We build underwater vehicles to order, one customer at a time, for dam owners, harbours and diving contractors.
They keep asking for a compact tethered inspection ROV that two people can launch from a small boat with a davit.

1. We need 24 a year. We are a machining and welding shop, and our lathe takes lengths up to 500 mm.
2. It works down to 300 m, in sea or fresh water.
3. It weighs no more than 91 kg in air and stays within 1,600 mm long, 900 mm wide and 750 mm high in every working position. It hangs from one hook, on a lifting point proved at 1,800 N.
4. If power fails it rises slowly by itself, within 5 degrees of level, with or without 4 kg of customer's payload (weighed in water).
5. At a standstill it pushes 200 N ahead, 60 N up or down and 60 N to either side, for a minute at a time. It turns on the spot.
6. It carries our stock colour zoom camera block (body 44 x 42 x 66 mm), two 250 W lamps (56 mm across) and a 1 kg scanning sonar head (82 mm across). The view sweeps from straight up to straight down within 12 seconds, lit all the way, and stays put with its motor off.
7. It can lean on a wall or a pile at full thrust, and settle on the bottom, without damage.
8. It reports depth, heading and any leak.
9. It runs from our existing console and tether, which ends in two 16-pin connectors 48 mm across. These give 1,900 W continuously: speed-controlled 90 V DC for motors (110 V for a minute), 120 V for lamps, and 24 V at 6 A for instruments.
10. Motors and circuit boards come out for repair without cutting a cable or a bonded joint.

# The design

## Buoyancy sets the mass, not the davit

At 300 m the water presses with 1,025 x 9.81 x 300 = 3.0 MPa. The hook allows 91 kg, but a vehicle of that mass must displace 89 litres to float. I aim at 80 litres, which carries 80 x 1.025 = 82 kg. The estimate is 81.3 kg, so 0.7 kg of lift remains.

The other load cases are 1,800 N on the lifting eye, full thrust against a pile, and 4 kg of payload.

## Choosing the layout

| Question | Taken | Rejected | Why it loses |
|---|---|---|---|
| Dry space | Two 108 mm hulls, 380 mm apart | One 153 mm hull of equal volume | Two main motors no longer sit in its end, wide enough apart to steer |
| Lift | Rigid foam in deck, fin and floats | Air in the hulls alone | The hulls displace only 17.7 litres |
| Sideways thrust | One motor inside a cross duct | Four motors set at 45 degrees | It would push harder sideways, but needs five motors and shaft seals instead of four |
| Holding the view | Worm gear | Spur gears and a brake | The brake is one more device to seal and wire |
| Body in frame | Four webbing straps | Bolted brackets | Errors in the welded frame would strain the bonded body |

A stainless sled surrounds the body. Each strap loops the hull, passes over the rail and runs down to an anchor on the runner, so it holds the body whether the vehicle stands or hangs.

## Hulls that fit the lathe

Each hull is 967 mm long, so it is turned in lengths of 495 and 472 mm and butt welded inside the deck. With a 4.76 mm wall, hoop stress at depth is 3.0 x 108 / (2 x 4.76) = 34 MPa. Elastic collapse, 2E/(1 - v²) x (t/D)³, comes at about 13 MPa. Caps seal on two O-rings each. The hull mouths are bored wider, so the rings pass the screw holes untouched.

## Four propellers, one shaft design

All four thrusters share a 12 mm shaft, a seal housing and a cap layout.

| Thruster | Motor | Propeller takes (estimate) | Thrust (estimate) |
|---|---|---|---|
| Two main | 1.75 N m at 2,000 rpm | 1.6 N m | 127 N each |
| Vertical | 0.88 N m | 0.8 N m | 54 N; 77 N at 110 V |
| Lateral | 0.88 N m | 0.75 N m | 27 and 12 N; 39 and 17 N at 110 V |

The main figure is 0.8 of the ideal for a 150 mm disc: (2 x 1,025 x 0.0177 x 335²)^⅓ = 160 N.

Water pressure pushes each shaft inward with 3.0 x 113 mm² = 340 N. With main thrust at 110 V, 127 x 1.44 = 183 N, that makes about 520 N on the 6201 bearing, well inside its static rating of about 3 kN. A 6902 beside the seals steadies the shaft. Two O-rings with oil between them keep the sea out.

The lateral duct is the weak one. Its bore is 146 mm and the motor's caps are 115 mm, so only 38% of the bore is open there.

## Tilting camera and lamps together

The lamps hang under the camera on one plate, so the light follows the view. The head asks about 3.9 kg x 9.81 x 86 mm = 3.3 N m in air. The gear motor gives 0.2 N m; through 64:1 at about 39% efficiency that is 5 N m. Speed is 220 / 64 = 3.4 rpm, so 180 degrees takes 8.7 seconds. The worm's lead angle of 3.9 degrees should hold against greased friction.

The overhung head puts about 180 N on the nearer 6902 output bearing. Pressure on the 17.5 mm shaft land puts 3.0 x 240 mm² = 720 N endways on the far one. That is about a third of a 6902's static rating, and a thin ball bearing is usually held to a quarter when the load is purely endways. The far bearing is therefore a 6202, in a boss that stands 4 mm out of the gearbox wall: 720 N is about a fifth of its 3.75 kN. Pins stop the wheel at both ends of travel.

## The lifting eye

The centre of mass lies in the vertical thruster's well, so the eye stands aft of it and the vehicle hangs about 28 degrees bow down. At 1,800 N that puts 845 N across the loop, 134 mm above its plate at the middle of the rod. Two legs of 15.9 mm rod then bear 845 x 134 / (2 x 393) + 4 = 148 MPa; welded 316 yields at about 205. The plate is screwed to a backing plate under the upper skin, and four long bolts tie in the lower skin.

## Materials and processes at 24 a year

| Pieces | Material | Process and what it asks |
|---|---|---|
| Frame | 316 tube, 25.4 to 31.75 x 1.2 | Bent, coped, welded, polished |
| Hulls, caps, seal housings, gearbox | 6061-T6 | Turned and milled, anodised; hulls painted instead |
| Deck skins, fin halves | ABS, 4.8 mm (deck) and 2.9 mm (fin) | Thermoformed; the deck has 3 degrees of draft, and one form serves both skins |
| Floats, cores | PVC foam, 0.25 g/cm³, crushes at 5 MPa | Routed; floats sealed |
| Noses, camera clamp | Acetal | Turned or milled |
| Worm wheel | Phosphor bronze | Hobbed |
| Propeller guards | PA6-GF30 | Injection moulded, 0.75 degrees of draft |
| Guard brackets | A356 | Investment cast |
| Trays | 5052 sheet | Cut and bent |

Motors, propellers, bearings, seals, connectors, anodes, lamps, sonar and camera block are bought.

## Wiring that lets things out

Trunks run through a flooded channel in the deck core to both hulls. Leads to lamps, sonar and lateral motor follow the runners. Boards sit on trays that draw out forward, and the main motors draw out aft; coiled leads give the slack. The vertical motor's lead is threaded through the fin with its plug on. Leak pads lie in both hulls and both small thrusters.

## Order of assembly

1. Weld and polish the frame. Weld the hulls and try them at 4.5 MPa.
2. Bond fin, cores, hulls and skins into one body.
3. Slide in thrusters and trays; fit duct, tilt drive and camera.
4. Strap the body into the frame, then fit the main propellers, their guards, ballast, sonar and floats.
5. Trim in water.

## Check against the brief

| Need | Verdict |
|---|---|
| Size | Met: 1,397 x 780 x 648 mm, camera looking up, against 1,600 x 900 x 750 mm |
| 91 kg | To be tested; estimate 81.3 kg. The 2.7 litres of foam for fresh water add 0.7 kg and their steel ballast in the sea about 2.4 kg, which leaves 91 - 84.4 = 6.6 kg for the reserve, the frame's gains and the foam that lifts them |
| 300 m | To be tested, above all the shaft seals |
| 1,800 N lift | To be tested; legs at 148 MPa |
| Rising, level | To be tested. Payload replaces 3.8 kg of ballast (in water), leaving about 0.4 kg of lift, 0.1 kg at 300 m. Without payload in fresh water it sinks, 0.7 - 2 = -1.3 kg, until about 2 kg of ballast (in water) comes off; which pieces keep it level has to be worked out |
| 4 kg payload in fresh water | Missed: 80 litres lose 2 kg of lift, so about 2 kg. The floats need 2 / 0.75 = 2.7 litres more foam, plus lift for all that the frame gains and a reserve, as 2.7 litres alone leave only 0.1 kg at 300 m, and ballast to match in the sea |
| Ahead, 200 N | To be tested; estimate 254 N |
| Up and down, 60 N | To be tested; estimate 77 N at 110 V |
| Sideways, 60 N | Missed: 39 N one way, 17 N the other. The duct must shrink to a ring round the propeller, caged against the lamp leads, with the motor hung from the deck instead; thrust has to be tried both ways. No change asked for in these notes is in the model below yet, and all of them hold up its release |
| Turning on the spot | To be tested; the main propellers, 380 mm apart, push opposite ways |
| Camera block, lamps, sonar | Met: the block, 61 mm across its corners, sits in a 77 mm bore, the lamps in 56.2 mm holes and the sonar in an 82 mm clamp; the lamps turn with the view |
| Sweep in 12 s | To be tested at 300 m, where the shaft seal and bearing drag more; 8.7 s at the motor's rated speed |
| View holds unpowered | To be tested under vibration |
| Walls, piles, seabed | Flat walls touch the frame or the floats first, but the lamps swing to about 22 mm behind the bow posts' front, and how far the body slides forward in its straps at 2 x 183 = 366 N isn't shown. That slide has to be measured, and a bolted stay between body and frame added if it uses up the gap. Missed for a narrow pile between the bow posts: thrust acts about 340 mm above the bow bar and can tip the lamps onto it. When backing, such a pile can meet a propeller guard before the frame. The frame needs a second bow bar above the thrust line, clear of the lamps, and a bar aft of the guards, both bolted so that trays and motors still draw out; lost view and thrust have to be tried. Missed on stones that reach the anode under the vertical thruster: a bolted skid plate must shield it but leave it open to the water, on a frame made taller within the 102 mm left. The cable connector by the starboard runner, the lamp splice and their leads lie above the runner's top; beside the runner the connector, 33 mm thick against 32, would touch the ground. Stones taller than about 35 mm can still reach connector and splice, and only the stiffness of their leads holds them up: the leads must be tied to the bow anchors, with slack left for the tilt |
| Depth, heading | To be tested; the tilt motor lies about 150 mm from the compass |
| Leak alarm | Missed for camera and tilt drive, which have no pad. Each needs one, clear of the gearbox's grease and where water reaches it at any tilt, wired to the boards' detectors; free connector pins have to be found |
| 1,900 W | Not shown: at ratings, 1,350 motors + 500 lamps + about 30 instruments leave only about 20 W, and the 30 is an estimate. The instruments' draw must be measured, converter losses and tilt motor included. All four motors at 110 V draw more, to be tested with the console |
| Existing tether | Met in size: two 16-pin connectors, 48 mm across, on the deck's breakout. The console's pin order has to be asked for before the breakout is wired |
| Repair | Met for motors and boards: each coil in the hulls holds about 700 mm of lead, and a tray's terminals need 445 mm to reach the mouth; a damaged hull is bonded in for good |
| Lathe | Met, with only 5 mm for facing the ends: longest hull length 495 mm |
| 24 a year | Open: guard mould not costed for 48 guards; it needs a price, set against machining them, before release |

Two more points stay open. The sonar stands 96 mm above the rails unguarded: it needs a hoop bolted to the rail, placed to shade the scan least. The anode under the vertical thruster clears flat ground by only 11 mm, until the frame is made taller.

design.py (build123d, millimetres) builds the pieces and their assembly, and ends with product, the parts list, where each made piece names the folder of its shop programs. Its other words: bodies: what moves as one, the first standing still; joins: how the copies of a body hold; joints: a tree, each at 0 in the pose drawn; stops: copies that meet at the end of a range; couples: gears, screws, belts and cables; cables: drawn only; order: each copy with the way it comes from, and how far; show: about six seconds of the product at work; yearly: how many are made in a year; spec: the ratings, loads, sizes and flows of such a product; drives: what moves each axis; tools: tool points with their payload; balances: it walks, flies, swims or balances. Part 1 of 4:

FILE: design.py
import functools
import math
from collections import namedtuple

from build123d import *

# Phantom HD2 inspection ROV. X runs aft from the bow posts, Y to starboard, Z up from the runners.


def sin(a):
    return math.sin(math.radians(a))


def cos(a):
    return math.cos(math.radians(a))


def tan(a):
    return math.tan(math.radians(a))


PITCH = {3: 0.5, 4: 0.7, 5: 0.8, 6: 1, 8: 1.25, 12: 1.5, 16: 1.5, 30: 1.5}  # M12, M16 and M30 are fine threads
CLEAR = {3: 3.4, 4: 4.5, 5: 5.5, 6: 6.6}
WASHER = {4: (9, 4.3, 0.8), 5: (10, 5.3, 1), 6: (12, 6.4, 1.6), 8: (16, 8.4, 1.6)}  # ISO 7089
SINK = 2.24  # ISO 10642 head, times the thread
GLUE, SLIP = 0.1, 0.03  # a bond line; the play of a hub on its shaft
SIDES = (-1, 1)  # port, starboard

# Crash frame: 1 1/4 inch tube
TUBE, TUBE_WALL = 31.75, 1.2
TIE_W, TIE_T = 4.8, 1.2
LOOP_Y, RUNNER_Z, RAIL_Z, POST_X, STERN_X = 303, TUBE / 2 + TIE_T, 518, 16, 1232
BOW_R, STERN_R, RAMP = 90, 148, 25
RUNNER_JOINT, RAIL_JOINT = 375, 700
RAMP_END = (STERN_X + STERN_R * sin(RAMP), RAIL_Z - STERN_R - STERN_R * cos(RAMP))
KNEE_X = RAMP_END[0] - (RAMP_END[1] - RUNNER_Z) / tan(RAMP)
TOP_TUBE, TOP_TUBE_X = 28.575, 1139
BAR, BAR_WALL, COPE_GAP, BOW_BAR_ANGLE, STERN_BAR_X = 25.4, TUBE_WALL, 0.4, 12, 1027
BOW_BAR = (POST_X + BOW_R * (1 - cos(BOW_BAR_ANGLE)), RUNNER_Z + BOW_R * (1 - sin(BOW_BAR_ANGLE)))
STERN_BAR = (STERN_BAR_X, RUNNER_Z + (STERN_BAR_X - KNEE_X) * tan(RAMP))
BUMPER_D, BUMPER_LONG, BUMPER_SLIT = 38, 472, 1
STATIONS = (286, 1067)
ANCHOR_ROD, ANCHOR_R, ANCHOR_TOP, ANCHOR_STOCK, ANCHOR_Z, ANCHOR_FEET = 6.35, 8, 52, 3.5, (147, 260), ((-52, 54), (-66, 40))
BALLAST_D, BALLAST_WALL, BALLAST_LONG, BALLAST_FOOT, BALLAST_BOLT = 34.925, 0.9, (285, 255), 101, 12
BOW_CLAMP_Z, STERN_CLAMP_Y, STERN_BALLAST_Y, STERN_BALLAST_ANGLE = (180, 318), (150, 222), 270, 125
WEIGHT_D, WEIGHT_LONG, WEIGHT_Z = 31.75, (240, 90, 165), 4  # in the port bow, starboard bow and port stern tubes; they trim it level, 0.7 kg light in the sea
TRIM_BLOCK, TRIM_Y = (38.1, 19.05, 105), 62
HOSE_W, HOSE_T = 12.7, 0.6
SLEEVE_LONG, SPLICE_LONG = 55, (110, 180, 56)  # locking sleeves; camera, bow and small splices
LEAD_D, RAMP_TIE_X, RUNNER_TIE_X, LANYARD_Y = 9, 925, 594, 45
CAMERA_LEAD, RAIL_TIE_X, DRIVE_TIE_X, SONAR_LEAD = 10, 400, 204, 8
DUMMY_BODY, DUMMY_SOCKET, DUMMY_TAIL = (72, 28, 12), 28, 56  # a dummy plug in a right-angle socket, on the inboard side of the port nose

# Hulls: 4 1/4 inch tube
HULL_D, HULL_BORE, HULL_Y, HULL_Z, HULL_FRONT, HULL_REAR = 107.95, 98.43, 190, 432, 145, 1112
HULL_JOINT, PENETRATOR_X, CAP_SCREW_Z = 640, 825, 7  # each hull is two lengths that fit the lathe, butt welded inside the deck
FORE_LONG, AFT_LONG = HULL_JOINT - HULL_FRONT, HULL_REAR - HULL_JOINT
SEAT_D, SEAT_DEEP, MOUTH_D, MOUTH_DEEP, SEAT_LEAD = 99.5, 38, 101.2, 10, 2.4  # the bored seat of a cap; its mouth is wider than the O-rings
BOSS_D, BOSS_HIGH, SPOT_DEEP = 25.4, 10, 1.6  # a penetrator's boss
NOSE_LONG, NOSE_R, NOSE_ROOM, NOSE_HOLE, NOSE_HOLE_AT, NOSE_SCREWS = 100, 50, 32, 64, 48, (-40, 40)
PENCIL, PENCIL_R, BUTTON, ANODE_STUD, ANODE_ROOM = (16, 25), 31, (30, 6), 7, 22  # zinc anodes in the noses and on the tail caps

SKIN, SEAM = 4.8, 0.15  # the seam is the bond line between two formed halves
DECK_FRONT, DECK_REAR, DECK_TOP, DECK_EDGE, DECK_CORNER, DECK_SHOULDER, DECK_BLEND, DRAFT = 308, 1045, 58, 16, 26, 8, 7, 3
TAPER_X, TAIL_SAG = 850, 28
TAPER_R = ((DECK_REAR - TAPER_X) ** 2 + TAIL_SAG**2) / (2 * TAIL_SAG)
NOTCH_X, NOTCH_W, NOTCH_R = 428, 146, 55
POD_X, WELL_D = 622, 160
POD_D, POD_TOP, POD_FOOT, POD_PORT_Z = 114, 275, 32, 90
FIN_WALL, FIN_TOP = (POD_D - HULL_D) / 2 - GLUE, HULL_Z - DECK_TOP
FIN_ROWS = [((622, 264), (622, 37), 56), ((658, 266), (668, 40), 50), ((688, 268), (714, 61), 40), ((711, 274), (770, 139), 31),
            ((725, 293), (828, 221), 26), ((730, 328), (884, 301), 25), ((726, 388), (946, 388), 26)]  # leading edge, trailing edge, half thickness
FIN_STEPS, FIN_BLEND = [0, 40, 80, 135, 195, 260, 337], 6
FIN_ROOT, FIN_CABLE_X, FIN_GROOVE, PLUG_WAY = 28, 835, 20, 24  # the pod's lead is threaded through these with its plug on
FIN_CORE_X, FIN_CORE_STEPS = 655, (8, 12, 16, 20, 26, 32, 39, 46)
FIN_SLOT, FIN_SLOT_X, FIN_SLOT_AT, FIN_SLOT_D, POD_PLUG = 34, 708, (694, 32), 80, (14, 26)  # the pod's housing slides out below, with its connector and the weld round its boss through this slot, which also drains the fin
CORE_W, CORE_DUCT, PLUG_ROOM_X = 330, (40, 32, 14), (890, 940)
WELL_Y, SERVICE_WELL, HAND_HOLE, HAND_HOLE_X = 110, 50, (44, 90), 968  # the deck floods and drains by these; they reach the hulls' penetrators and the tether block's plugs from below
DECK_LOW = 20  # the deck's body runs on past the parting, for the forming tool
HARD_T, EYE_POINT, BRACKET_POINT = 9.53, (90, 114), (30, 46)  # plates bonded between skin and core
BLOCK_X, BLOCK, LANYARD_STUD = 1000, (62, 116, 34), (55, 19, 9)
BLOCK_PLUG, BLOCK_PLUG_Y, BLOCK_SCREW, BLOCK_INSERT, BLOCK_SLEEVE = (16, 28), 28, (14, 40), (10, 13), 24
TETHER_Y, TETHER_CAP = 32, 48
EYE_X, EYE_R, EYE_TOP, EYE_FEET, EYE_BAR, EYE_BAR_Z, EYE_KNEE_R, EYE_KNEE_Z = 766, 41, 142, 19, 11.112, 52, 30, 24
EYE_ROD, EYE_SOCKET = 15.875, 16
EYE_PLATE, EYE_HOLES, EYE_EDGE = 9.53, ((0, 38), (-21, 0), (0, -38), (21, 0)), 12  # the plate's lower half is let into the skin
EYE_PROUD, EYE_WELD = EYE_PLATE - SKIN, 1.5
HANGERS = [(x * 29, y * 44) for x in SIDES for y in SIDES]  # bolts that hang the underside of the deck from the eye
FIN_SCREWS = [EYE_X + x for x, y in EYE_HOLES if not y]

# Floats
FLOAT_D, FLOAT_FRONT, FLOAT_LONG, FLOAT_Y, FLOAT_Z = 103, 2, 1282, 337, 492
FLOAT_TIP, FLOAT_BROW, FLOAT_CHIN, FLOAT_TAIL, FLOAT_NOTCH = -18, 115, 48, 24, 66
BROW_POWER = 1.4  # the brow is flatter than an ellipse
FLOAT_FLAT = 1  # a land along the inner side, on which the float lies while its outer side is routed
RAIL_SEAT, NOTCH_CORNER = TUBE + 3, 12  # the rail's seat has room for the straps and ties round it
FOAM = 0.25
BAND_X, BAND_W, BAND_T = (354, 1020), 12.7, 1.4

# Straps: 38 mm webbing
WEB_W, WEB_T, WEB_LAY, WEB_R, BUCKLE_Z, BUCKLE_BAR = 38, 1.5, 1.6, 3, 360, 4
GRIP_AT, GRIP_BAR, GRIP_SCREWS = 76, (76, 12.7, 4.76), 28
GRIP_ANGLE = math.degrees(math.atan2(RAIL_Z - HULL_Z, LOOP_Y - HULL_Y))

# Thrusters: z runs from the end of the tube toward the propeller
SPIGOT_D, SPIGOT_LONG, RING_ROOT, RING_W, RING_Z = SEAT_D - 0.1, 34, 94.7, 4.15, (-17, -26)  # O-rings 94.5 x 3
FLANGE, CONE_FLANGE, CONE_TOP, NECK_D, NECK_TOP = 6, 10, 38, 62, 48
CARTRIDGE_D, DOG_ROOM = 38, 27  # the seal housing holds both bearings, and is a cartridge in the cap
BEARING_D, BEARING_W, BEARING_Z = 32, 10, 6  # bearing 6201, which takes the thrust both ways
STEADY_BORE, STEADY_D, STEADY_W, STEADY_Z = 15, 28, 7, 47  # bearing 6902, next to the seals
PRELOAD_D, PRELOAD_BORE, PRELOAD_T, PRELOAD_HIGH, PRELOAD_ROOM = 27.6, 23, 0.3, 1.4, 1.2  # a wave washer on its outer ring takes the play out of both
MOTOR_D, MOTOR_LONG, MOTOR_PILOT, PILOT_DEEP, MOTOR_SHAFT, TIE_R = 80, (190, 110), 40, 4, 10, 33
TERMINAL_R, TERMINALS = 22, (90, 270, 180)  # the brushes' two, and the earth
DOG_D, DOG_Z, DOG_LONG, TANG, TANG_Z, TANG_LONG = 22, -30, 32, 5, -5, 8
SHAFT_D, COLLAR_D, PIN_Z, HUB_Z, HUB_END, SHAFT_END = 12, 17.5, 108, 104, 158, 176
SEAL_D, SEAL_CONE, SEAL_END, SEAL_RINGS, OIL_Z, OIL_LONG, SEAL_SCREW_R, SEAL_SCREW_Z, SEAL_FLUTE = 58, 80, 100, (60, 90), 72, 16, 23, 68, 9.525
SHAFT_GLAND = (16.4, 3)  # rotary glands: O-rings 12.5 x 2.5, larger than the shaft, are crowded on to it by the groove and squeezed 12%
HUB_D, HUB_PLAY, BLADE_Z = 30, 0.2, 125
BLADE_ROWS = ((0.16, 24, 10), (0.4, 44, 6), (0.66, 56, 4), (0.87, 52, 3.2), (1.02, 34, 2.6))  # share of the radius, chord, thickness
MAIN_PROP, VERTICAL_PROP, LATERAL_PROP = (150, 100, 3), (152, 60, 4), (138, 55, 4)  # diameter, pitch, blades; at bollard and 2000 rpm they take 1.6, 0.8 and 0.75 N m
GUARD_D, GUARD_BORE, GUARD_LIP, GUARD_Z, GUARD_LONG, GUARD_SCREW_R = 166, 157, 186, 104, 78, 88
VANES, VANE_LONG, VANE_RING = 6, 32, 64
BRACKET_D, BRACKET_T, BRACKET_SCREW_R, ARM_T = 96, 8, 40, 10
GUARD_TURN = -45  # the brackets' arms stand on the diagonals, so that the body has room to sway under the frame's top tube
TAIL_FLANGE, TAIL_FLOOR, TAIL_CUP, TAIL_PORT_R = 14, 0, 87, 32
POCKET_D, POCKET_DEEP, POCKETS = 20, (22, 46), (45, 90, 135, 225, 270, 315)  # lighten the main and cone caps
STRIP_W, STRIP_T, STRIP_SCREW = 12.7, 1.52, 5
CAP_D = POD_D + 1  # the strips on the caps clear the formed fairing
DUCT_X, DUCT_Z, DUCT_D, DUCT_WALL, DUCT_LONG, DUCT_BOLT_Y, DUCT_BAR_ANGLE = 481, 279, 152.4, 3.175, 310, 38, 126
LATERAL_Y, LATERAL_LONG, POST_D, POST_Y, POST_LONG = 22, 170, 12.7, (74, 140), 17.8  # the posts pass with 1 mm to spare, and are then shimmed
DUCT_BAR_W, DUCT_BAR_Y = 31.75, (165, 214)
PAYLOAD_Y = -100
SADDLE = (44, 19.05)

# Tilt drive: x runs aft along the worm, the origin is on the tilt axis
TILT_X, TILT_Z, TILT_LEAN, CAMERA_DOWN = 250, 456, 4, 40
MODULE, TEETH, WORM_D, WORM_LONG, WHEEL_W, BACKLASH = 1.5, 64, 22, 30, 10, 0.25
LEAD_ANGLE = math.degrees(math.asin(MODULE / WORM_D))
LEAD, WHEEL_D = math.pi * MODULE / cos(LEAD_ANGLE), MODULE * TEETH / cos(LEAD_ANGLE)
WORM_Y, WORM_Z = 99, 59.2
BOX_HALF, BOX_TOP, BOX_FOOT, BOX_Y, BOX_FLOOR, BOX_ROOM, BOX_R = 58, 78, -74, (77, 121), 109, 101, 8
WORM_BORE, WORM_SEAT_X, COVER_Y, COVER_SPIGOT_Y, COVER_SCREW = 26, (-24, 28), 70, 85, 47
OUT_D, OUT_FLANGE, OUT_Y, OUT_LAND, OUT_SCREW = 15, 46, (62, 68), 17.5, 11
WHEEL_HUB, OUT_PIN_Y, WHEEL_WINDOW, WHEEL_WINDOW_R = 28, 90, 22, 29
SPRING_PIN_D = 5  # nominal diameter: that of the drilled hole
SPRING_PIN_L = 28  # length
SPRING_PIN_WALL = 1  # wall thickness
SPRING_PIN_CHAMFER = 1  # length of the tapered ends
SPRING_PIN_SLOT = 0.6  # slot width, fitted
TILT_RANGE, STOP_D, STOP_LONG, STOP_R, STOP_ANGLE = (CAMERA_DOWN - 90, CAMERA_DOWN + 90), 5, 14, 38, 90
MOTOR_PLATE_X, PLATE_T, PLATE_D, PLATE_SCREW_R, JOINT_X, V_FLANGE = 78, 6, 43, 17.5, 114, 56
NOSE_D, DRIVE_D, DRIVE_BORE, DRIVE_END, DRIVE_BOLT = 52, 41, 33, 284, (272, -12)
PAD_X, PAD_LONG, PAD_Z, PAD_REACH, PAD_HOLES = 204, 40, (380, 432), 150, ((213, 389), (235, 389))  # the pad ends below the boss of the gearbox
BRACKET_W, SHEET, BRACKET_SLIDE = 26, 1.9, 5  # slots in foot and legs let the bracket find the tube

# Camera: z is the line of sight, x is up, the origin is on the tilt axis
CAMERA_D, CAMERA_BORE, CAMERA_Z, CAMERA_SCREW = 88.9, 77, (-18, 112), 5.5
CAMERA_MOUTH, CAMERA_MOUTH_DEEP = 78.5, 8.5  # wider than the O-rings where the screws break through
SNOUT_D, SNOUT_END, WINDOW_D, WINDOW_Z, WINDOW_T = 62, 166, 47, 146, 12
CLAMP_Z, CLAMP_TOP, CLAMP_FOOT, CLAMP_GAP, CLAMP_LUG, CLAMP_R = (-18, 34), 88, -70, 3, 28, 56
CLAMP_SCREWS = [(x, z) for x in (72, -59) for z in (-4, 20)]
LAMP_D, LAMP_AT, LAMP_Z, LAMP_PLATE_Z, LAMP_PLATE_R, LAMP_RIM = 56, (-95, 32), (46, 192), (86, 112), 69, 36

# Sonar
SONAR_X, SONAR_Y, SONAR_D, SONAR_Z, SONAR_PLUG_Z = 178, -228, 82, (505, 612, 630), 596
MOUNT_LONG, MOUNT_T, MOUNT_Z, SEAT_Z, SONAR_BOLT, SONAR_CLAMP = 142, 12.7, (503, 580), (562, 580), 58, 44
MOUNT_Y = -LOOP_Y + TUBE / 2

# Electronics
FRONT_BOSS, FRONT_WALL, PORT_R, PORT_ROOM = (80, 12), 14, 14, 52
TRAY_W, TRAY_LONG, TRAY_T, TRAY_Z, TRAY_NECK, TRAY_TAB, TRAY_SCREWS = 66, 440, 2.28, -18, 15, (44, 20.5), ((-12, -33), (12, -33))
BOARD, BOARD_HOLES, BOARD_X, STANDOFF, STANDOFF_D = (120, 60, 1.6), (56, 26), (205, 355), 8, 4.2
COMPASS_X, COMPASS_EAR, EARTH_X = 80, 32, 421
LEAK_PAD, SUMP_PLUG, PAD_TERMINAL = (20, 24), (6, 18), (18, 25.5)

BASE = (Align.CENTER, Align.CENTER, Align.MIN)
Drilling = namedtuple("Drilling", "at along d depth tap thread sink ream", defaults=(0, 0, 0, False))


def polar(r, angle, z=0):
    return Vector(r * cos(angle), r * sin(angle), z)


def tapped(at, along, size, thread, through=False):
    return Drilling(at, along, size - PITCH[size], thread + (0 if through else 3 * PITCH[size]), size, thread)


def radial(d, angle, z):
    return polar(d / 2, angle, z), polar(-1, angle)


def drill(holes):
    for hole in holes:
        with Locations(Plane(Vector(hole.at), z_dir=hole.along)):
            Cylinder(hole.d / 2, hole.depth, align=BASE, mode=Mode.SUBTRACT)
            if hole.tap:
                Cylinder(hole.tap / 2, hole.thread, align=BASE, mode=Mode.SUBTRACT)
            if hole.sink:
                Cone(hole.sink / 2, 1, hole.sink / 2 - 1, align=BASE, mode=Mode.SUBTRACT)


def turn(outline, mode=Mode.ADD):
    """Revolves an outline of (diameter, z) about z; a third number chamfers that corner, or rounds it if negative."""
    with BuildSketch(Plane.XZ, mode=Mode.PRIVATE) as section:
        with BuildLine():
            Polyline(*[(p[0] / 2, p[1]) for p in outline], close=True)
        make_face()
        for d, z, size in (p for p in outline if len(p) == 3):
            corner = section.vertices().sort_by_distance((d / 2, z, 0))[0]
            chamfer(corner, size) if size > 0 else fillet(corner, -size)
    revolve(section.sketch, Axis.Z, mode=mode)


def groove(d, root, z, width):
    """The corners of a groove about z, for an outline that runs toward +z; a negative width for one that runs back."""
    return [(d, z - width / 2), (root, z - width / 2), (root, z + width / 2), (d, z + width / 2)]


def lead_in(d, z, way):
    """A 20 degree lead-in that ends at z, for a seal."""
    return [(d - 1.5, z), (d, z + 2 * way)][::way]


def tangent(a, b):
    """Where a taut line leaves a and meets b, and its heading. Each is (x, y, radius); a negative radius is passed clockwise."""
    heading = math.degrees(math.atan2(b[1] - a[1], b[0] - a[0]) - math.asin((b[2] - a[2]) / math.dist(a[:2], b[:2])))
    return *(Vector(x + r * sin(heading), y - r * cos(heading)) for x, y, r in (a, b)), heading


def taut(stops, shift=0, closed=False):
    """The edges of a taut line round the stops, shifted to its right."""
    stops = [(x, y, r + shift) for x, y, r in stops]
    spans = [tangent(a, b) for a, b in zip(stops, stops[1:] + stops[:closed])]
    edges = [Edge.make_line(a, b) for a, b, _ in spans]
    return edges + [Edge.make_tangent_arc(a[1], polar(1, a[2]), b[0]) for a, b in zip(spans, spans[1:] + spans[:closed])]


def strip(stops, thick):
    """The section of a bent strip whose middle runs round the stops."""
    left, right = taut(stops, -thick / 2), taut(stops, thick / 2)
    last = len(stops) - 2
    return Face(Wire(left + right + [Edge.make_line(left[0] @ 0, right[0] @ 0), Edge.make_line(left[last] @ 1, right[last] @ 1)]))


def hoop(stops, shift=0):
    return Face(Wire(taut(stops, shift, closed=True)))


def bent(path, d, wall=0):
    with BuildPart() as rod:
        with BuildSketch(Plane(path @ 0, z_dir=path % 0)):
            Circle(d / 2)
            if wall:
                Circle(d / 2 - wall, mode=Mode.SUBTRACT)
        sweep(path=path)
    return rod.part


def sawn(d, bore, long, holes=()):
    with BuildPart() as tube:
        with BuildSketch():
            Circle(d / 2)
            if bore:
                Circle(bore / 2, mode=Mode.SUBTRACT)
        extrude(amount=long)
        drill(holes)
    return tube.part


def drilled(blank, holes):
    with BuildPart() as piece:
        add(blank)
        drill(holes)
    return piece.part


def turned(outline, holes=()):
    with BuildPart() as piece:
        turn(outline)
        drill(holes)
    return piece.part


# ---------------------------------------------------------------- crash frame

def bow_path():
    with BuildLine(Plane.XZ) as path:
        FilletPolyline((RUNNER_JOINT, RUNNER_Z), (POST_X, RUNNER_Z), (POST_X, RAIL_Z), (RAIL_JOINT, RAIL_Z), radius=BOW_R)
    return path.wire()


def stern_path():
    with BuildLine(Plane.XZ) as path:
        FilletPolyline((RUNNER_JOINT, RUNNER_Z), (KNEE_X, RUNNER_Z), RAMP_END, radius=STERN_R)
        TangentArc(RAMP_END, (STERN_X, RAIL_Z), tangent=(cos(RAMP), sin(RAMP)))
        Line((STERN_X, RAIL_Z), (RAIL_JOINT, RAIL_Z))
    return path.wire()


def anchor_seat(k):
    """The top of the runner under an anchor."""
    slope = RAMP * k
    return Plane((0, 0, RUNNER_Z + (STATIONS[k] - KNEE_X) * tan(slope) + TUBE / 2 / cos(slope)), x_dir=(cos(slope), 0, sin(slope)), z_dir=(-sin(slope), 0, cos(slope)))


def anchor_path(k):
    knees = [Vector(way * ANCHOR_TOP / 2, ANCHOR_Z[k]) for way in SIDES]
    feet = [Vector(x, anchor_seat(k).origin.Z + x * tan(RAMP * k)) for x in ANCHOR_FEET[k]]
    ends = [foot + (foot - knee).normalized() * ANCHOR_STOCK for foot, knee in zip(feet, knees)]
    with BuildLine(Plane.XZ) as path:
        FilletPolyline(*[(p.X, p.Y) for p in (ends[0], *knees, ends[1])], radius=ANCHOR_R)
    return path.wire()


def anchor(k):
    with BuildPart() as rod:
        add(bent(anchor_path(k), ANCHOR_ROD))
        split(bisect_by=anchor_seat(k))  # feet mitred to the runner
    return rod.part


def make_bow_loop():
    return bent(bow_path(), TUBE, TUBE_WALL)


def make_stern_loop():
    return bent(stern_path(), TUBE, TUBE_WALL)


def make_bow_anchor():
    return anchor(0)


def make_stern_anchor():
    return anchor(1)


def coped(d, cope, ear):
    """A cross tube along x, notched at both ends for the side loops, which run along z."""
    with BuildPart() as tube:
        with BuildSketch(Plane.YZ):
            Circle(d / 2)
            Circle(d / 2 - BAR_WALL, mode=Mode.SUBTRACT)
        extrude(amount=LOOP_Y - ear, both=True)
        with GridLocations(2 * LOOP_Y, 1, 2, 1):
            Cylinder(cope, 2 * d, mode=Mode.SUBTRACT)
    return tube.part


TOP_COPE, BOW_COPE, STERN_COPE = (TOP_TUBE, TUBE / 2 + GLUE, 8), (BAR, TUBE / 2 + COPE_GAP, 11), (BAR, TUBE / 2 + GLUE, 10)


def make_top_tube():
    return coped(*TOP_COPE)


def make_bow_bar():
    return coped(*BOW_COPE)


def make_stern_bar():
    return coped(*STERN_COPE)


def make_bumper_sleeve():
    with BuildPart() as sleeve:
        with BuildSketch():
            Circle(BUMPER_D / 2)
            Circle(BAR / 2 + GLUE, mode=Mode.SUBTRACT)
            Rectangle(BUMPER_D, BUMPER_SLIT, align=(Align.MIN, Align.CENTER), mode=Mode.SUBTRACT)
        extrude(amount=BUMPER_LONG)
    return sleeve.part


BALLAST_HOLES = [Drilling(*radial(BALLAST_D, 90, BALLAST_BOLT), CLEAR[5], BALLAST_D)]
WEIGHT_HOLES = [Drilling(*radial(WEIGHT_D, 90, BALLAST_BOLT - WEIGHT_Z), CLEAR[5], WEIGHT_D)]


def make_bow_ballast_tube():
    return sawn(BALLAST_D, BALLAST_D - 2 * BALLAST_WALL, BALLAST_LONG[0], BALLAST_HOLES)


def make_stern_ballast_tube():
    return sawn(BALLAST_D, BALLAST_D - 2 * BALLAST_WALL, BALLAST_LONG[1], BALLAST_HOLES)


def make_trim_weight():
    return sawn(WEIGHT_D, 0, WEIGHT_LONG[0], WEIGHT_HOLES)


def make_short_trim_weight():
    return sawn(WEIGHT_D, 0, WEIGHT_LONG[1], WEIGHT_HOLES)


def make_stern_trim_weight():
    return sawn(WEIGHT_D, 0, WEIGHT_LONG[2], WEIGHT_HOLES)


def make_trim_block():
    with BuildPart() as block:
        Box(*TRIM_BLOCK)
    return block.part


def band(stops, thick, wide, head=None, at=0):
    """A closed band drawn tight round the stops, with its head on the span after stop number at."""
    with BuildPart() as ring:
        extrude(hoop(stops, thick), wide / 2, dir=(0, 0, 1), both=True)
        extrude(hoop(stops), wide, dir=(0, 0, 1), both=True, mode=Mode.SUBTRACT)
        if head:
            a, b, heading = tangent(stops[at], stops[(at + 1) % len(stops)])
            with Locations(Plane((a + b) / 2 + polar(thick / 2, heading - 90), x_dir=polar(1, heading), z_dir=polar(1, heading - 90))):
                if head == "worm":
                    with Locations(Location((0, 0, 4.4), (0, 90, 0))):
                        Cylinder(4.6, 14)
                        Cylinder(4, 13, mode=Mode.SUBTRACT)
                        Cylinder(3.5, 12, align=BASE)
                        Cylinder(2.5, 12, align=BASE, mode=Mode.SUBTRACT)
                else:
                    Box(*head, align=BASE)
    return ring.part


BOW_PAIR = (TUBE + BALLAST_D) / 2 + 0.25
STERN_PAIR = (BAR + BALLAST_D) / 2
STERN_BALLAST = polar(STERN_PAIR, STERN_BALLAST_ANGLE)
TIED = (LEAD_D / 2 + 0.1, (TUBE + LEAD_D) / 2)
TRIM_AT = polar(BAR / 2 + TRIM_BLOCK[0] / 2, RAMP)


def make_bow_hose_clamp():
    return band([(0, 0, TUBE / 2), (BOW_PAIR, 0, BALLAST_D / 2)], HOSE_T, HOSE_W, "worm")


def make_stern_hose_clamp():
    return band([(0, 0, BAR / 2), (STERN_BALLAST.X, STERN_BALLAST.Y, BALLAST_D / 2)], HOSE_T, HOSE_W, "worm")


def make_tape():
    corners = [TRIM_AT + polar(TRIM_BLOCK[0] / 2, RAMP) + polar(way * TRIM_BLOCK[1] / 2, RAMP + 90) for way in SIDES]
    return band([(0, 0, BAR / 2), *[(p.X, p.Y, 0.1) for p in corners], (STERN_BALLAST.X, STERN_BALLAST.Y, BALLAST_D / 2)], 0.8, 48)


def make_runner_tie():
    return band([(0, 0, TUBE / 2), *[(-side * TIED[0], TIED[1], LEAD_D / 2 + 0.2) for side in SIDES]], TIE_T, TIE_W, (7, 7, 4), 2)


def make_rail_tie():
    return band([(0, 0, TUBE / 2), ((TUBE + CAMERA_LEAD) / 2, 0, CAMERA_LEAD / 2)], TIE_T, TIE_W, (7, 7, 4))


def make_drive_tie():
    return band([(0, 0, DRIVE_D / 2), ((DRIVE_D + SONAR_LEAD) / 2, 0, SONAR_LEAD / 2)], TIE_T, TIE_W, (7, 7, 4))


def make_lanyard_tie():
    return band([(0, 0, TOP_TUBE / 2), (0, -TOP_TUBE / 2 - 2, 2)], TIE_T, TIE_W, (7, 7, 4))


# ---------------------------------------------------------------- straps and floats

def strap_stops(k):
    """One length of webbing, as (y, z) to starboard: out of the grip, round the hull, over the rail, down round the anchor and up to the buckle."""
    def grip(along, across, r):
        p = Vector(HULL_Y, HULL_Z) + polar(GRIP_AT + along, GRIP_ANGLE) + polar(across, GRIP_ANGLE + 90)
        return p.X, p.Y, r

    edge, under = GRIP_BAR[1] / 2 + 1.5, -WEB_LAY - WEB_R
    anchor = (LOOP_Y, ANCHOR_Z[k], (ANCHOR_ROD + WEB_T) / 2)
    _, foot, down = tangent(grip(-edge, under, WEB_R), anchor)
    back = foot + polar(-34, down) + polar(WEB_LAY + 20, down + 90)
    wrap = (BUCKLE_BAR + WEB_T) / 2
    bar = foot + polar((BUCKLE_Z - foot.Y) / sin(down), down) + polar(WEB_LAY + wrap, down + 90)
    end = bar + polar(9, down) + polar(wrap, down + 90)
    return [grip(edge - 1, WEB_LAY, 0), grip(-edge, WEB_LAY + WEB_R, -WEB_R), (HULL_Y, HULL_Z, (HULL_D + WEB_T) / 2), grip(-edge, under, under),
            grip(edge + 1, 10, 10), (LOOP_Y, RAIL_Z, -(TUBE + WEB_T) / 2), grip(edge + 1, -WEB_LAY - 10, 10), grip(-edge, under, WEB_R),
            anchor, (back.X, back.Y, -20), (bar.X, bar.Y, -wrap), (end.X, end.Y, 0)]


def webbing(k):
    with BuildPart() as strap:
        extrude(strip(strap_stops(k), WEB_T), WEB_W / 2, dir=(0, 0, 1), both=True)
    return strap.part


def make_bow_strap():
    return webbing(0)


def make_stern_strap():
    return webbing(1)


def buckle_place(k):
    _, foot, down = tangent(*strap_stops(k)[7:9])
    return Plane(foot + polar((BUCKLE_Z - foot.Y) / sin(down), down) + polar(WEB_LAY / 2, down + 90), x_dir=(0, 0, 1), z_dir=polar(1, down + 90)).location


def make_buckle():
    half = (WEB_LAY + WEB_T) / 2
    with BuildPart() as buckle:
        with BuildSketch(Plane.XY.offset(half)):
            RectangleRounded(WEB_W + 10, 28, 6)
            RectangleRounded(WEB_W + 2, 20, 2.5, mode=Mode.SUBTRACT)
        extrude(amount=3.6)
        fillet(buckle.edges().group_by(Axis.Z)[-1], 1.5)
        with BuildSketch(Plane.XZ):
            with Locations((0, -1)):
                Rectangle(WEB_W + 8, 2 * half + 4)
            Rectangle(WEB_W + 2, 2 * half + 3, align=(Align.CENTER, Align.CENTER), mode=Mode.SUBTRACT)
            with Locations((0, -half - 1.5)):
                Rectangle(WEB_W + 8, 3)
        extrude(amount=2, both=True)  # the sliding bar, behind the webbing
        with Locations(Location((0, 0, half + BUCKLE_BAR / 2), (0, 90, 0))):
            Cylinder(BUCKLE_BAR / 2, WEB_W + 5)
    return buckle.part


def make_grip_bar():
    with BuildPart() as bar:
        with BuildSketch():
            RectangleRounded(*GRIP_BAR[:2], 3)
            with GridLocations(2 * GRIP_SCREWS, 1, 2, 1):
                Circle(CLEAR[5] / 2, mode=Mode.SUBTRACT)
        extrude(amount=GRIP_BAR[2])
    return bar.part


FLOAT_RAIL = (LOOP_Y - FLOAT_Y, RAIL_Z - FLOAT_Z)
FLOAT_NOTCH_Y = FLOAT_RAIL[0] + 8


@functools.cache
def float_blank():
    def oval(x, long, high, power=2):
        return high * (1 - (max(long - x, 0) / long) ** power) ** 0.5

    with BuildPart() as body:
        for x in [FLOAT_BROW * (1 - cos(a)) for a in (*range(2, 83, 8), 86, 88, 90)]:
            top, bottom = FLOAT_TIP + oval(x, FLOAT_BROW, FLOAT_D / 2 - FLOAT_TIP, BROW_POWER), FLOAT_TIP - oval(x, FLOAT_CHIN, FLOAT_D / 2 + FLOAT_TIP)
            with BuildSketch(Plane.YZ.offset(x)):
                with Locations((0, (top + bottom) / 2)):
                    Circle((top - bottom) / 2)
        loft()
        with BuildSketch(Plane.YZ.offset(FLOAT_BROW)):
            Circle(FLOAT_D / 2)
        extrude(amount=FLOAT_LONG - FLOAT_BROW)
        fillet(body.edges().sort_by(Axis.X)[-1], FLOAT_TAIL)
    return body.part


def float_rail():
    (y, z), post, stern = FLOAT_RAIL, POST_X - FLOAT_FRONT, STERN_X - FLOAT_FRONT
    with BuildLine(Plane.XZ.offset(-y)) as rail:
        FilletPolyline((post, z - 140), (post, z), (stern, z), radius=BOW_R)
        JernArc((stern, z), (1, 0), STERN_R, -50)
    return rail.wire()


@functools.cache
def float_body(side):
    """A float about its own axis; the rail and the straps lie in its inner side."""
    rail = float_rail()
    with BuildPart() as body:
        add(float_blank())
        with BuildSketch(Plane(rail @ 0, x_dir=(1, 0, 0))):
            with Locations((0, -20)):
                SlotCenterToCenter(40, RAIL_SEAT, rotation=90)
        sweep(path=rail, mode=Mode.SUBTRACT)
        with BuildSketch(Plane.XY.offset(FLOAT_RAIL[1])):
            with Locations(*[(x - FLOAT_FRONT, FLOAT_NOTCH_Y) for x in STATIONS]):
                RectangleRounded(FLOAT_NOTCH, 80, NOTCH_CORNER, align=(Align.CENTER, Align.MAX))
        extrude(amount=-FLOAT_D, mode=Mode.SUBTRACT)
        split(bisect_by=Plane.XZ.offset(FLOAT_D / 2 - FLOAT_FLAT), keep=Keep.BOTTOM)
        if side < 0:
            mirror(body.part, Plane.XZ, mode=Mode.REPLACE)
    return body.part


def make_port_float():
    return float_body(-1)


def make_starboard_float():
    return float_body(1)


def make_float_band():
    return band([(0, 0, FLOAT_D / 2), (*FLOAT_RAIL, TUBE / 2)], BAND_T, BAND_W, (10, 16, 5), 1)


# ---------------------------------------------------------------- deck, fin and hulls

@functools.cache
def deck_slab(inset):
    """The upper half of the deck between the hulls, inset from its outside; z = 0 is the plane of the hulls' axes."""
    top, front, rear = DECK_TOP - inset, DECK_FRONT + DECK_SHOULDER + inset, DECK_REAR - DECK_SHOULDER - inset
    low, flare = DECK_LOW, DECK_LOW * tan(DRAFT)
    with BuildPart() as slab:
        with BuildSketch(Plane.XY.offset(-low)) as plan:
            with Locations((front - flare, 0)):
                Rectangle(rear - front + 2 * flare, 2 * HULL_Y, align=(Align.MIN, Align.CENTER))
            with Locations((NOTCH_X + inset - flare, 0)):
                RectangleRounded(NOTCH_X, NOTCH_W + 2 * (inset - flare), NOTCH_R + inset - flare, align=(Align.MAX, Align.CENTER), mode=Mode.SUBTRACT)
            fillet([v for v in plan.vertices() if v.X < front + 1 and abs(v.Y) < HULL_Y - 1], DECK_CORNER - inset + flare)
        extrude(amount=top + low, taper=DRAFT)
        with Locations((POD_X, 0, -low)):
            Cone(WELL_D / 2 + inset - flare, WELL_D / 2 + inset + top * tan(DRAFT), top + low, align=BASE, mode=Mode.SUBTRACT)
        with BuildSketch(Plane.XZ):
            with BuildLine():
                taper = JernArc((TAPER_X, top), (1, 0), TAPER_R - inset, -20)
                Polyline(taper @ 1, ((taper @ 1).X, top + 5), (TAPER_X, top + 5), (TAPER_X, top))
            make_face()
        extrude(amount=HULL_Y + 5, both=True, mode=Mode.SUBTRACT)
        rim = [e for e in slab.edges() if min(v.Z for v in e.vertices()) > 5 and abs(e.center().Y) < HULL_Y - 15 and abs(e.center().X - TAPER_X) > 1]
        fillet(rim, DECK_EDGE - inset)
    return slab.part


@functools.cache
def deck_body(inset, skirt=0, overrun=0):
    """The slab with its wraps round both hulls, blended into them."""
    slab, radius = deck_slab(inset), HULL_D / 2 + GLUE + SKIN - inset
    with BuildPart() as deck:
        add(slab)
        with BuildSketch(Plane.YZ.offset(DECK_FRONT - overrun)):
            with GridLocations(2 * HULL_Y, 1, 2, 1):
                Circle(radius)
                Trapezoid(2 * (radius + DECK_LOW * tan(DRAFT)), DECK_LOW, 90 - DRAFT, align=(Align.CENTER, Align.MAX))
        extrude(amount=DECK_REAR - DECK_FRONT + 2 * overrun)
        split(bisect_by=Plane.XY.offset(-skirt))
        creases = [e for e in deck.edges() if e.center().Z > 1 - skirt and all(HULL_Y - radius - 2 < abs(v.Y) < HULL_Y - 1 and DECK_FRONT + 1 < v.X < DECK_REAR - 1 for v in e.vertices())]
        fillet(creases, DECK_BLEND + inset)
    return deck.part


DOWN, UP = (0, 0, -1), (0, 0, 1)
TILT_FRAME = Pos(TILT_X, 0, TILT_Z) * Rot(0, -TILT_LEAN, 0)
DRIVE_BOLT_AT = (TILT_FRAME * Pos(DRIVE_BOLT[0], WORM_Y, WORM_Z + DRIVE_BOLT[1])).position
DRIVE_FEET = [(DRIVE_BOLT_AT.X, WORM_Y + side * 8) for side in SIDES]
DUCT_BOLTS = [(DUCT_X, side * DUCT_BOLT_Y) for side in SIDES]


def deck_holes(places, d, depth=SKIN):
    return [Drilling((x, y, DECK_TOP), DOWN, d, depth + 1) for x, y in places]


SLEEVE, SLEEVE_HOLE = (9.525, 7.125), 9.8
HANGER_PLACES, WELL_PLACES = [(EYE_X + x, y) for x, y in HANGERS], [(PENETRATOR_X, side * WELL_Y) for side in SIDES]
BLOCK_SCREWS = [(BLOCK_X + BLOCK_SCREW[0], side * BLOCK_SCREW[1]) for side in SIDES]
BLOCK_SLEEVE_HOLES = deck_holes(BLOCK_SCREWS, SLEEVE_HOLE, DECK_TOP - BLOCK[2] / 2)
UPPER_HOLES = deck_holes(DUCT_BOLTS, SLEEVE_HOLE) + deck_holes(DRIVE_FEET, CLEAR[4])
LOWER_HOLES = (deck_holes(DUCT_BOLTS, SLEEVE_HOLE) + deck_holes(HANGER_PLACES, CLEAR[6]) + deck_holes([(x, 0) for x in FIN_SCREWS], CLEAR[5]) + deck_holes([(FIN_CABLE_X, 0)], PLUG_WAY)
               + BLOCK_SLEEVE_HOLES)
CORE_HOLES = deck_holes(DUCT_BOLTS, SLEEVE_HOLE, DECK_TOP) + deck_holes(HANGER_PLACES, 8, DECK_TOP) + deck_holes([(EYE_X + x, y) for x, y in EYE_HOLES], 12, 20)
LOWER_CORE_HOLES = CORE_HOLES + deck_holes([(FIN_CABLE_X, 0)], PLUG_WAY, DECK_TOP) + BLOCK_SLEEVE_HOLES


def eye_outline(gap=0):
    return hoop([(x, y, EYE_EDGE) for x, y in EYE_HOLES], gap)


def eye_window():
    return [Pos(EYE_X, 0, DECK_TOP) * eye_outline(0.3)]


def service_wells():
    with BuildSketch(Plane.XY.offset(DECK_TOP)) as wells:
        with Locations(*WELL_PLACES):
            Circle(SERVICE_WELL / 2)
        with Locations((HAND_HOLE_X, 0)):
            RectangleRounded(*HAND_HOLE, 12)
    return wells.sketch.faces()


def skin(holes, windows):
    with BuildPart() as shell:
        add(deck_body(0, -SEAM / 2))
        add(deck_body(SKIN, 10, 10), mode=Mode.SUBTRACT)
        with Locations((DECK_REAR, 0, 0)):
            Box(2 * DECK_EDGE + 2 * DECK_SHOULDER, BLOCK[1] + 2 * GLUE, BLOCK[2] + 2 * GLUE, mode=Mode.SUBTRACT)  # window for the tether block
        extrude(windows, TAIL_SAG, dir=DOWN, mode=Mode.SUBTRACT)
        drill(holes)
    return shell.part


def make_upper_skin():
    return skin(UPPER_HOLES, eye_window())


def make_lower_skin():
    return skin(LOWER_HOLES, service_wells())


def core_channel():
    """From the hulls' penetrators aft to the tether block, and wider round its plugs."""
    half, cross, room = CORE_DUCT[0] / 2, CORE_DUCT[1] / 2, HAND_HOLE[1] / 2
    corners = [(PENETRATOR_X - cross, HULL_Y), (PENETRATOR_X + cross, HULL_Y), (PENETRATOR_X + cross, half), (PLUG_ROOM_X[0], half), (PLUG_ROOM_X[1], room), (DECK_REAR, room)]
    with BuildSketch() as channel:
        Polygon(*[(x, -y) for x, y in corners], *corners[::-1], align=None)
        fillet([v for v in channel.vertices() if abs(v.Y) < HULL_Y and v.X < BLOCK_X], 25)
    return channel.face()


def block_seat():
    with BuildSketch() as seat:
        with Locations((BLOCK_X - 2, 0)):
            RectangleRounded(BLOCK[0], BLOCK[1] + 8, 8, align=(Align.MIN, Align.CENTER))
    return seat.face()


CORE_INSET, SEAT_HIGH = SKIN + GLUE, BLOCK[2] / 2 + 0.5
CORE_TOP = DECK_TOP - CORE_INSET


def plate_seats():
    with BuildSketch(Plane.XY.offset(CORE_TOP)) as seats:
        for at, (long, wide) in (((EYE_X, 0), EYE_POINT), ((DRIVE_BOLT_AT.X, WORM_Y), BRACKET_POINT)):
            with Locations(at):
                RectangleRounded(long + 2, wide + 2, 9)
    return seats.sketch.faces()


@functools.cache
def core_blank():
    """Rigid foam between the skins and the hulls, out to the trailing edge, with a flooded channel for the trunks and a seat for the tether block."""
    slab, channel, seat, plates = deck_slab(CORE_INSET), core_channel(), block_seat(), plate_seats()
    with BuildPart() as core:
        add(slab)
        Box(2 * DECK_REAR, CORE_W, DECK_TOP, align=BASE, mode=Mode.INTERSECT)
        with BuildSketch(Plane.YZ):
            with GridLocations(2 * HULL_Y, 1, 2, 1):
                Circle(HULL_D / 2 + GLUE)
        extrude(amount=DECK_REAR, mode=Mode.SUBTRACT)
        extrude(channel, CORE_DUCT[2], dir=UP, mode=Mode.SUBTRACT)
        extrude(seat, SEAT_HIGH, dir=UP, mode=Mode.SUBTRACT)
        extrude(plates, HARD_T, dir=DOWN, mode=Mode.SUBTRACT)
    return core.part


def make_deck_core():
    return drilled(core_blank(), CORE_HOLES)


def make_lower_deck_core():
    blank, wells = core_blank(), service_wells()
    with BuildPart() as core:
        add(blank)
        extrude(wells, DECK_TOP, dir=DOWN, mode=Mode.SUBTRACT)
        drill(LOWER_CORE_HOLES)
    return core.part


def make_deck_sleeve():
    return sawn(*SLEEVE, 2 * DECK_TOP)  # passes both skins, so that a duct bolt clamps only metal


def make_block_sleeve():
    return sawn(*SLEEVE, BLOCK_SLEEVE)  # bonded in the lower skin and core; the tether block is screwed down on it


@functools.cache
def fin_loft(inset):
    """The starboard half of the fin, inset from the outside and carried past the parting."""
    rails = [Edge.make_spline([(row[i][0], row[2], row[i][1]) for row in FIN_ROWS], parameters=FIN_STEPS).geom_adaptor() for i in (0, 1)]

    def outside(step, t):
        fore, aft = (Vector(rail.Value(step).X(), 0, rail.Value(step).Z()) for rail in rails)
        along, out = (math.copysign(abs(v) ** 0.8, v) for v in (cos(t), sin(t)))
        return (fore + aft) / 2 - (aft - fore) / 2 * along + Vector(0, rails[0].Value(step).Y() * out, 0)

    def inside(step, t):
        rise, run = outside(step + 1, t) - outside(step - 1, t), (outside(step, t + 1) - outside(step, t - 1)).normalized()
        inward = run.cross((outside(step, 180) - outside(step, 0)).cross(Vector(0, 1, 0))).normalized()
        return outside(step, t) + inward * inset / abs(inward.dot(rise.cross(run).normalized()))

    turns, skirt, sections = (8, 20, 35, 52, 70, 90, 110, 128, 145, 160, 172), 12, []
    for step in [FIN_STEPS[-1] * k / 18 for k in range(19)]:
        fore, *flank, aft = (inside(step, t) for t in (0, *turns, 180))
        chord = (aft - fore).normalized()
        past = [end + chord * (way * skirt * tan(2 * DRAFT)) - Vector(0, skirt, 0) for end, way in zip((fore, aft), SIDES)]
        outline = Edge.make_spline([past[0], fore, *flank, aft, past[1]], parameters=[-9, 0, *turns, 180, 189])
        sections.append(Wire([outline, Edge.make_line(past[1], past[0])]))
    return Solid.make_loft(sections)


@functools.cache
def fin_body(inset, side, overrun=0):
    """Half of the fin, blended into the pod's sleeve and carried 10 past the parting."""
    with BuildPart() as fin:
        add(fin_loft(inset))
        with BuildSketch(Plane.XY.offset(POD_FOOT - overrun)):
            with Locations((POD_X, 0)):
                Circle(POD_D / 2 - inset)
                Trapezoid(POD_D - 2 * inset + 2 * POD_D * tan(DRAFT), POD_D, 90 - DRAFT, align=(Align.CENTER, Align.MAX))
        extrude(amount=POD_TOP - POD_FOOT + 2 * overrun)
        split(bisect_by=Plane.XZ.offset(10), keep=Keep.BOTTOM)
        crease = [e for e in fin.edges().filter_by(GeomType.BSPLINE) if all(abs(math.hypot(p.X - POD_X, p.Y) - POD_D / 2 + inset) < GLUE for p in (e @ 0.2, e @ 0.8)) and (e @ 0.5).Y > 5]
        fillet(crease, FIN_BLEND + inset)
        if side < 0:
            mirror(fin.part, Plane.XZ, mode=Mode.REPLACE)
    return fin.part


def trim_to_deck(gap):
    with BuildSketch(Plane.XZ, mode=Mode.PRIVATE) as deck:
        with BuildLine():
            taper = JernArc((TAPER_X, FIN_TOP - gap), (1, 0), TAPER_R + gap, 12)
            Polyline(taper @ 1, ((taper @ 1).X, HULL_Z), (POD_X, HULL_Z), (POD_X, FIN_TOP - gap), taper @ 0)
        make_face()
    extrude(deck.sketch, POD_D, both=True, mode=Mode.SUBTRACT)


def fin_half(side):
    with BuildPart() as fin:
        add(fin_body(0, side))
        trim_to_deck(GLUE)
        split(bisect_by=Plane.XY.offset(POD_FOOT + GLUE))
        split(bisect_by=Plane.XZ.offset(-side * SEAM / 2), keep=Keep.BOTTOM if side > 0 else Keep.TOP)
        add(fin_body(FIN_WALL, side, 10), mode=Mode.SUBTRACT)
        with BuildSketch(Plane.XZ):
            with Locations(FIN_SLOT_AT):
                Circle(FIN_SLOT_D / 2)
        extrude(amount=FIN_SLOT / 2, both=True, mode=Mode.SUBTRACT)
    return fin.part

def make_port_fin():
    return fin_half(-1)


def make_starboard_fin():
    return fin_half(1)


def make_fin_root():
    """Fills the top of the fin; it is bonded to the deck and takes two screws."""
    with BuildPart() as root:
        add(fin_loft(FIN_WALL + 2 * GLUE))
        with Locations((FIN_CABLE_X, 0, FIN_TOP - FIN_ROOT)):
            Box(POD_X / 2, POD_D, 2 * FIN_ROOT, align=(Align.CENTER, Align.MIN, Align.MIN), mode=Mode.INTERSECT)
        mirror(root.part, Plane.XZ)
        trim_to_deck(0)
        drill([Drilling((x, 0, FIN_TOP), DOWN, 6, 14) for x in FIN_SCREWS] + [Drilling((FIN_CABLE_X, 0, FIN_TOP), DOWN, PLUG_WAY, FIN_ROOT)])
    return root.part


POD_BOSS_X = POD_X + HULL_D / 2 - SPOT_DEEP + BOSS_HIGH
POD_LEAD_X, FIN_CORE_TOP, FIN_CORE_INSET = POD_BOSS_X + POD_PLUG[0], FIN_TOP - FIN_ROOT - 1, FIN_WALL + 3 * GLUE
FIN_CABLE = [(FIN_CABLE_X, FIN_TOP, 0), (FIN_CABLE_X - 40, FIN_CORE_TOP, -40), (POD_LEAD_X + 40, POD_PORT_Z + 36, 40), (POD_LEAD_X, POD_PORT_Z, 0)]


def connector_way():
    """The pod's boss, with the weld round its foot, and the connector slide up this; it keys the housing against the motor's torque."""
    with BuildSketch(Plane.XZ) as way:
        with Locations((FIN_SLOT_X + 1, POD_PORT_Z + BOSS_D)):
            RectangleRounded(FIN_SLOT_X - POD_X, POD_PORT_Z + BOSS_D, 8, align=(Align.MAX, Align.MAX))
    return way.sketch.face()


@functools.cache
def fin_section(y):
    return (fin_loft(FIN_CORE_INSET) & Face.make_rect(4 * DECK_REAR, 4 * DECK_REAR, Plane.XZ.offset(-y))).face()


def fin_core(side):
    """Half of the rigid foam in the fin, stepped to the inside of the skin; its flat side has the pod's seat and half of the duct for the pod's lead."""
    way = connector_way()
    with BuildPart() as core:
        for y in FIN_CORE_STEPS:
            extrude(fin_section(y), y - GLUE / 2, dir=(0, -1, 0))
        with Locations((FIN_CORE_X, 0, FIN_CORE_TOP)):
            Box(POD_X, POD_D, FIN_CORE_TOP, align=(Align.MIN, Align.MIN, Align.MAX), mode=Mode.INTERSECT)
        with Locations((POD_X, 0, 0)):
            Cylinder(POD_D / 2 - FIN_WALL + GLUE, FIN_TOP, align=BASE, mode=Mode.SUBTRACT)
        extrude(way, FIN_SLOT / 2, dir=(0, 1, 0), mode=Mode.SUBTRACT)
        extrude(Plane.XZ * strip(FIN_CABLE, FIN_GROOVE), FIN_GROOVE / 2, dir=(0, 1, 0), mode=Mode.SUBTRACT)
        if side < 0:
            mirror(core.part, Plane.XZ, mode=Mode.REPLACE)
    return core.part


def make_port_fin_core():
    return fin_core(-1)


def make_starboard_fin_core():
    return fin_core(1)


def hard_point(size, holes):
    """Spreads a fitting's load over the foam."""
    with BuildPart() as plate:
        with BuildSketch():
            RectangleRounded(*size, 8)
        extrude(amount=HARD_T)
        drill(holes)
    return plate.part


EYE_PLATE_HOLES = [Drilling((x, y, EYE_PLATE), DOWN, CLEAR[6], EYE_PLATE, sink=6 * SINK) for x, y in EYE_HOLES]
EYE_SOCKETS = [Drilling((0, side * EYE_FEET, 0), UP, EYE_SOCKET, EYE_PLATE, sink=EYE_SOCKET + 2 * EYE_WELD) for side in SIDES]
BACKING_HOLES = [tapped((x, y, HARD_T), DOWN, 6, HARD_T, True) for x, y in (*EYE_HOLES, *HANGERS)]
FIN_PLATE_HOLES = [Drilling((x - EYE_X, 0, HARD_T), DOWN, CLEAR[5], HARD_T) for x in FIN_SCREWS] + [Drilling((x, y, HARD_T), DOWN, CLEAR[6], HARD_T) for x, y in HANGERS]
BRACKET_PLATE_HOLES = [tapped((0, y - WORM_Y, HARD_T), DOWN, 4, HARD_T, True) for _, y in DRIVE_FEET]
EYE_STOPS = [(EYE_FEET, EYE_WELD - EYE_PLATE, 0), (EYE_FEET + EYE_KNEE_R, EYE_KNEE_Z, -EYE_KNEE_R), (0, EYE_TOP - EYE_ROD / 2 - EYE_R, EYE_R),
             (-EYE_FEET - EYE_KNEE_R, EYE_KNEE_Z, -EYE_KNEE_R), (-EYE_FEET, EYE_WELD - EYE_PLATE, 0)]


def make_eye_plate():
    with BuildPart() as plate:
        extrude(eye_outline(), EYE_PLATE, dir=UP)
        drill(EYE_PLATE_HOLES + EYE_SOCKETS)
    return plate.part


def make_backing_plate():
    return hard_point(EYE_POINT, BACKING_HOLES)


def make_fin_plate():
    return hard_point(EYE_POINT, FIN_PLATE_HOLES)


def make_bracket_plate():
    return hard_point(BRACKET_POINT, BRACKET_PLATE_HOLES)


def eye_path():
    return Wire(taut(EYE_STOPS))


def make_lifting_eye():
    """The vehicle hangs bow down, which bends the legs. Each is TIG welded all round with 316L filler: a 3 mm fillet on the plate, and flush in its socket from below."""
    return bent(eye_path(), EYE_ROD)


EYE_KNEE, _, EYE_SLOPE = tangent(*EYE_STOPS[1:3])
EYE_BAR_LONG = round(2 * (EYE_KNEE.X + (EYE_BAR_Z - EYE_KNEE.Y) / tan(EYE_SLOPE)) - (EYE_ROD + EYE_BAR * cos(EYE_SLOPE)) / sin(EYE_SLOPE) - 0.1, 1)


def make_eye_bar():
    return sawn(EYE_BAR, 0, EYE_BAR_LONG)


BLOCK_INSERTS = [Drilling((x - BLOCK_X, y, -BLOCK[2] / 2), UP, *BLOCK_INSERT) for x, y in BLOCK_SCREWS]


def make_tether_block():
    """The moulded breakout of the tether's 32 conductors; its front face is at x = 0, with the plugs of both trunks and the pod's lead mated on it."""
    with BuildPart() as block:
        Box(*BLOCK, align=(Align.MIN, Align.CENTER, Align.CENTER))
        fillet(block.edges().group_by(Axis.X)[-1], 6)
        with BuildSketch(Plane.YZ):
            with GridLocations(BLOCK_PLUG_Y, 1, 3, 1):
                Circle(BLOCK_PLUG[0] / 2)
        extrude(amount=-BLOCK_PLUG[1])
        chamfer(block.edges().group_by(Axis.X)[0], 3)
        drill(BLOCK_INSERTS)
    return block.part


def make_block_insert():
    return turned([(6, 0), (BLOCK_INSERT[0], 0), BLOCK_INSERT, (0, BLOCK_INSERT[1]), (0, BLOCK_INSERT[1] - 1), (6, BLOCK_INSERT[1] - 1)])


def make_lanyard_stud():
    return turned_hex([(0, 0), (5, 0), (5, LANYARD_STUD[2], -1), (0, LANYARD_STUD[2])], 7, 4)


def make_tether_connector():
    with BuildPart() as plug:
        turn([(0, 0), (22, 0), (22, 4), (TETHER_CAP, 4, -3), (TETHER_CAP, 32, -2), (0, 32)])
        with PolarLocations(TETHER_CAP / 2, 12):
            with Locations((0, 0, 8)):
                Cylinder(2.5, 30, align=BASE, mode=Mode.SUBTRACT)  # grip flutes
        with Locations((0, 0, 32)):
            with PolarLocations(17, 10):
                Cylinder(1.6, 11, align=BASE)
            with PolarLocations(8, 6):
                Cylinder(1.6, 11, align=BASE)
    return plug.part


def port_holes(z):
    return [Drilling(*radial(HULL_D, 90, z), BOSS_D + 0.2, SPOT_DEEP), Drilling(*radial(HULL_D - 2 * SPOT_DEEP, 90, z), 16.5, 6)]


def cap_seat(z, way, mouth=0):
    """The bore for a cap, from the end of a tube at z inward; a 20 degree cone leads the O-rings in."""
    return [(d, z + way * deep) for d, deep in [(MOUTH_D, 0), *[(MOUTH_D, mouth)] * bool(mouth), (SEAT_D, mouth + SEAT_LEAD), (SEAT_D, SEAT_DEEP), (HULL_BORE, SEAT_DEEP + 1)]]


def housing_blank(long):
    return turned([(HULL_D, 0), (HULL_D, long), *cap_seat(long, -1), *cap_seat(0, 1)[::-1]])


def hull_blank(long):
    """The mouth is at z = 0, and the other end is bevelled for the weld; the O-rings pass the screw holes without touching."""
    return turned([(HULL_D, 0), (HULL_D, long, 2), (HULL_BORE, long), *cap_seat(0, 1, MOUTH_DEEP)[::-1]])


HULL_HOLES = [Drilling(*radial(HULL_D, a, CAP_SCREW_Z), CLEAR[4], 6, sink=4 * SINK) for a in (90, 270)]
HULL_PORT, POD_PORT = port_holes(HULL_REAR - PENETRATOR_X), port_holes(POD_PORT_Z - POD_FOOT)
BOSS_HOLES = [tapped((0, 0, BOSS_HIGH), DOWN, 16, BOSS_HIGH, True)]


def make_hull_tube():
    return drilled(hull_blank(AFT_LONG), HULL_HOLES + HULL_PORT)


def make_fore_hull_tube():
    return drilled(hull_blank(FORE_LONG), HULL_HOLES)


def make_pod_housing():
    return drilled(housing_blank(POD_TOP - POD_FOOT), POD_PORT)


def make_lateral_housing():
    return housing_blank(LATERAL_LONG)


def make_penetrator_boss():
    return sawn(BOSS_D, 0, BOSS_HIGH, BOSS_HOLES)


def make_penetrator():
    return turned_hex([(7, -10), (16, -10), (16, 0), (18, 0), (18, 16), (14, 24), (10.2, 24), (10.2, 4), (7, 4)], 19, 8, 10.2)


def anode(d, high):
    return turned([(0, -ANODE_STUD), (5, -ANODE_STUD, 0.5), (5, 0), (d, 0), (d, high, -2), (0, high)])


def make_pencil_anode():
    return anode(*PENCIL)


def make_button_anode():
    return anode(*BUTTON)


def turned_hex(outline, flats, high, bore=0):
    with BuildPart() as fitting:
        with BuildSketch():
            RegularPolygon(flats / 2, 6, major_radius=False)
            if bore:
                Circle(bore / 2, mode=Mode.SUBTRACT)
        extrude(amount=high)
        turn(outline)
    return fitting.part


LANDS = [*lead_in(SPIGOT_D, -SPIGOT_LONG, 1), *groove(SPIGOT_D, RING_ROOT, RING_Z[1], RING_W), *groove(SPIGOT_D, RING_ROOT, RING_Z[0], RING_W)]
SPIGOT, HULL_SPIGOT = [*LANDS, (SPIGOT_D, 0)], [*LANDS, (SPIGOT_D, -MOUTH_DEEP), (MOUTH_D - 0.2, -MOUTH_DEEP, 0.3), (MOUTH_D - 0.2, 0)]
CAP_HOLES = [tapped(*radial(MOUTH_D - 0.2, a, -CAP_SCREW_Z), 4, 10) for a in (90, 270)]
FRONT_TOP = FLANGE + FRONT_BOSS[1]
PORT_ANGLES = (90, 210, 330)
FRONT_HOLES = (CAP_HOLES + [tapped(polar(PORT_R, a, FRONT_TOP), DOWN, 12, FRONT_WALL, True) for a in PORT_ANGLES]
               + [tapped(*radial(FRONT_BOSS[0] - 0.2, a, FRONT_TOP - 6), 4, 9) for a in NOSE_SCREWS]
               + [tapped((-z, y, -SPIGOT_LONG), UP, 4, 12) for y, z in TRAY_SCREWS] + [tapped((PENCIL_R, 0, FRONT_TOP), DOWN, 5, ANODE_STUD + 1)])
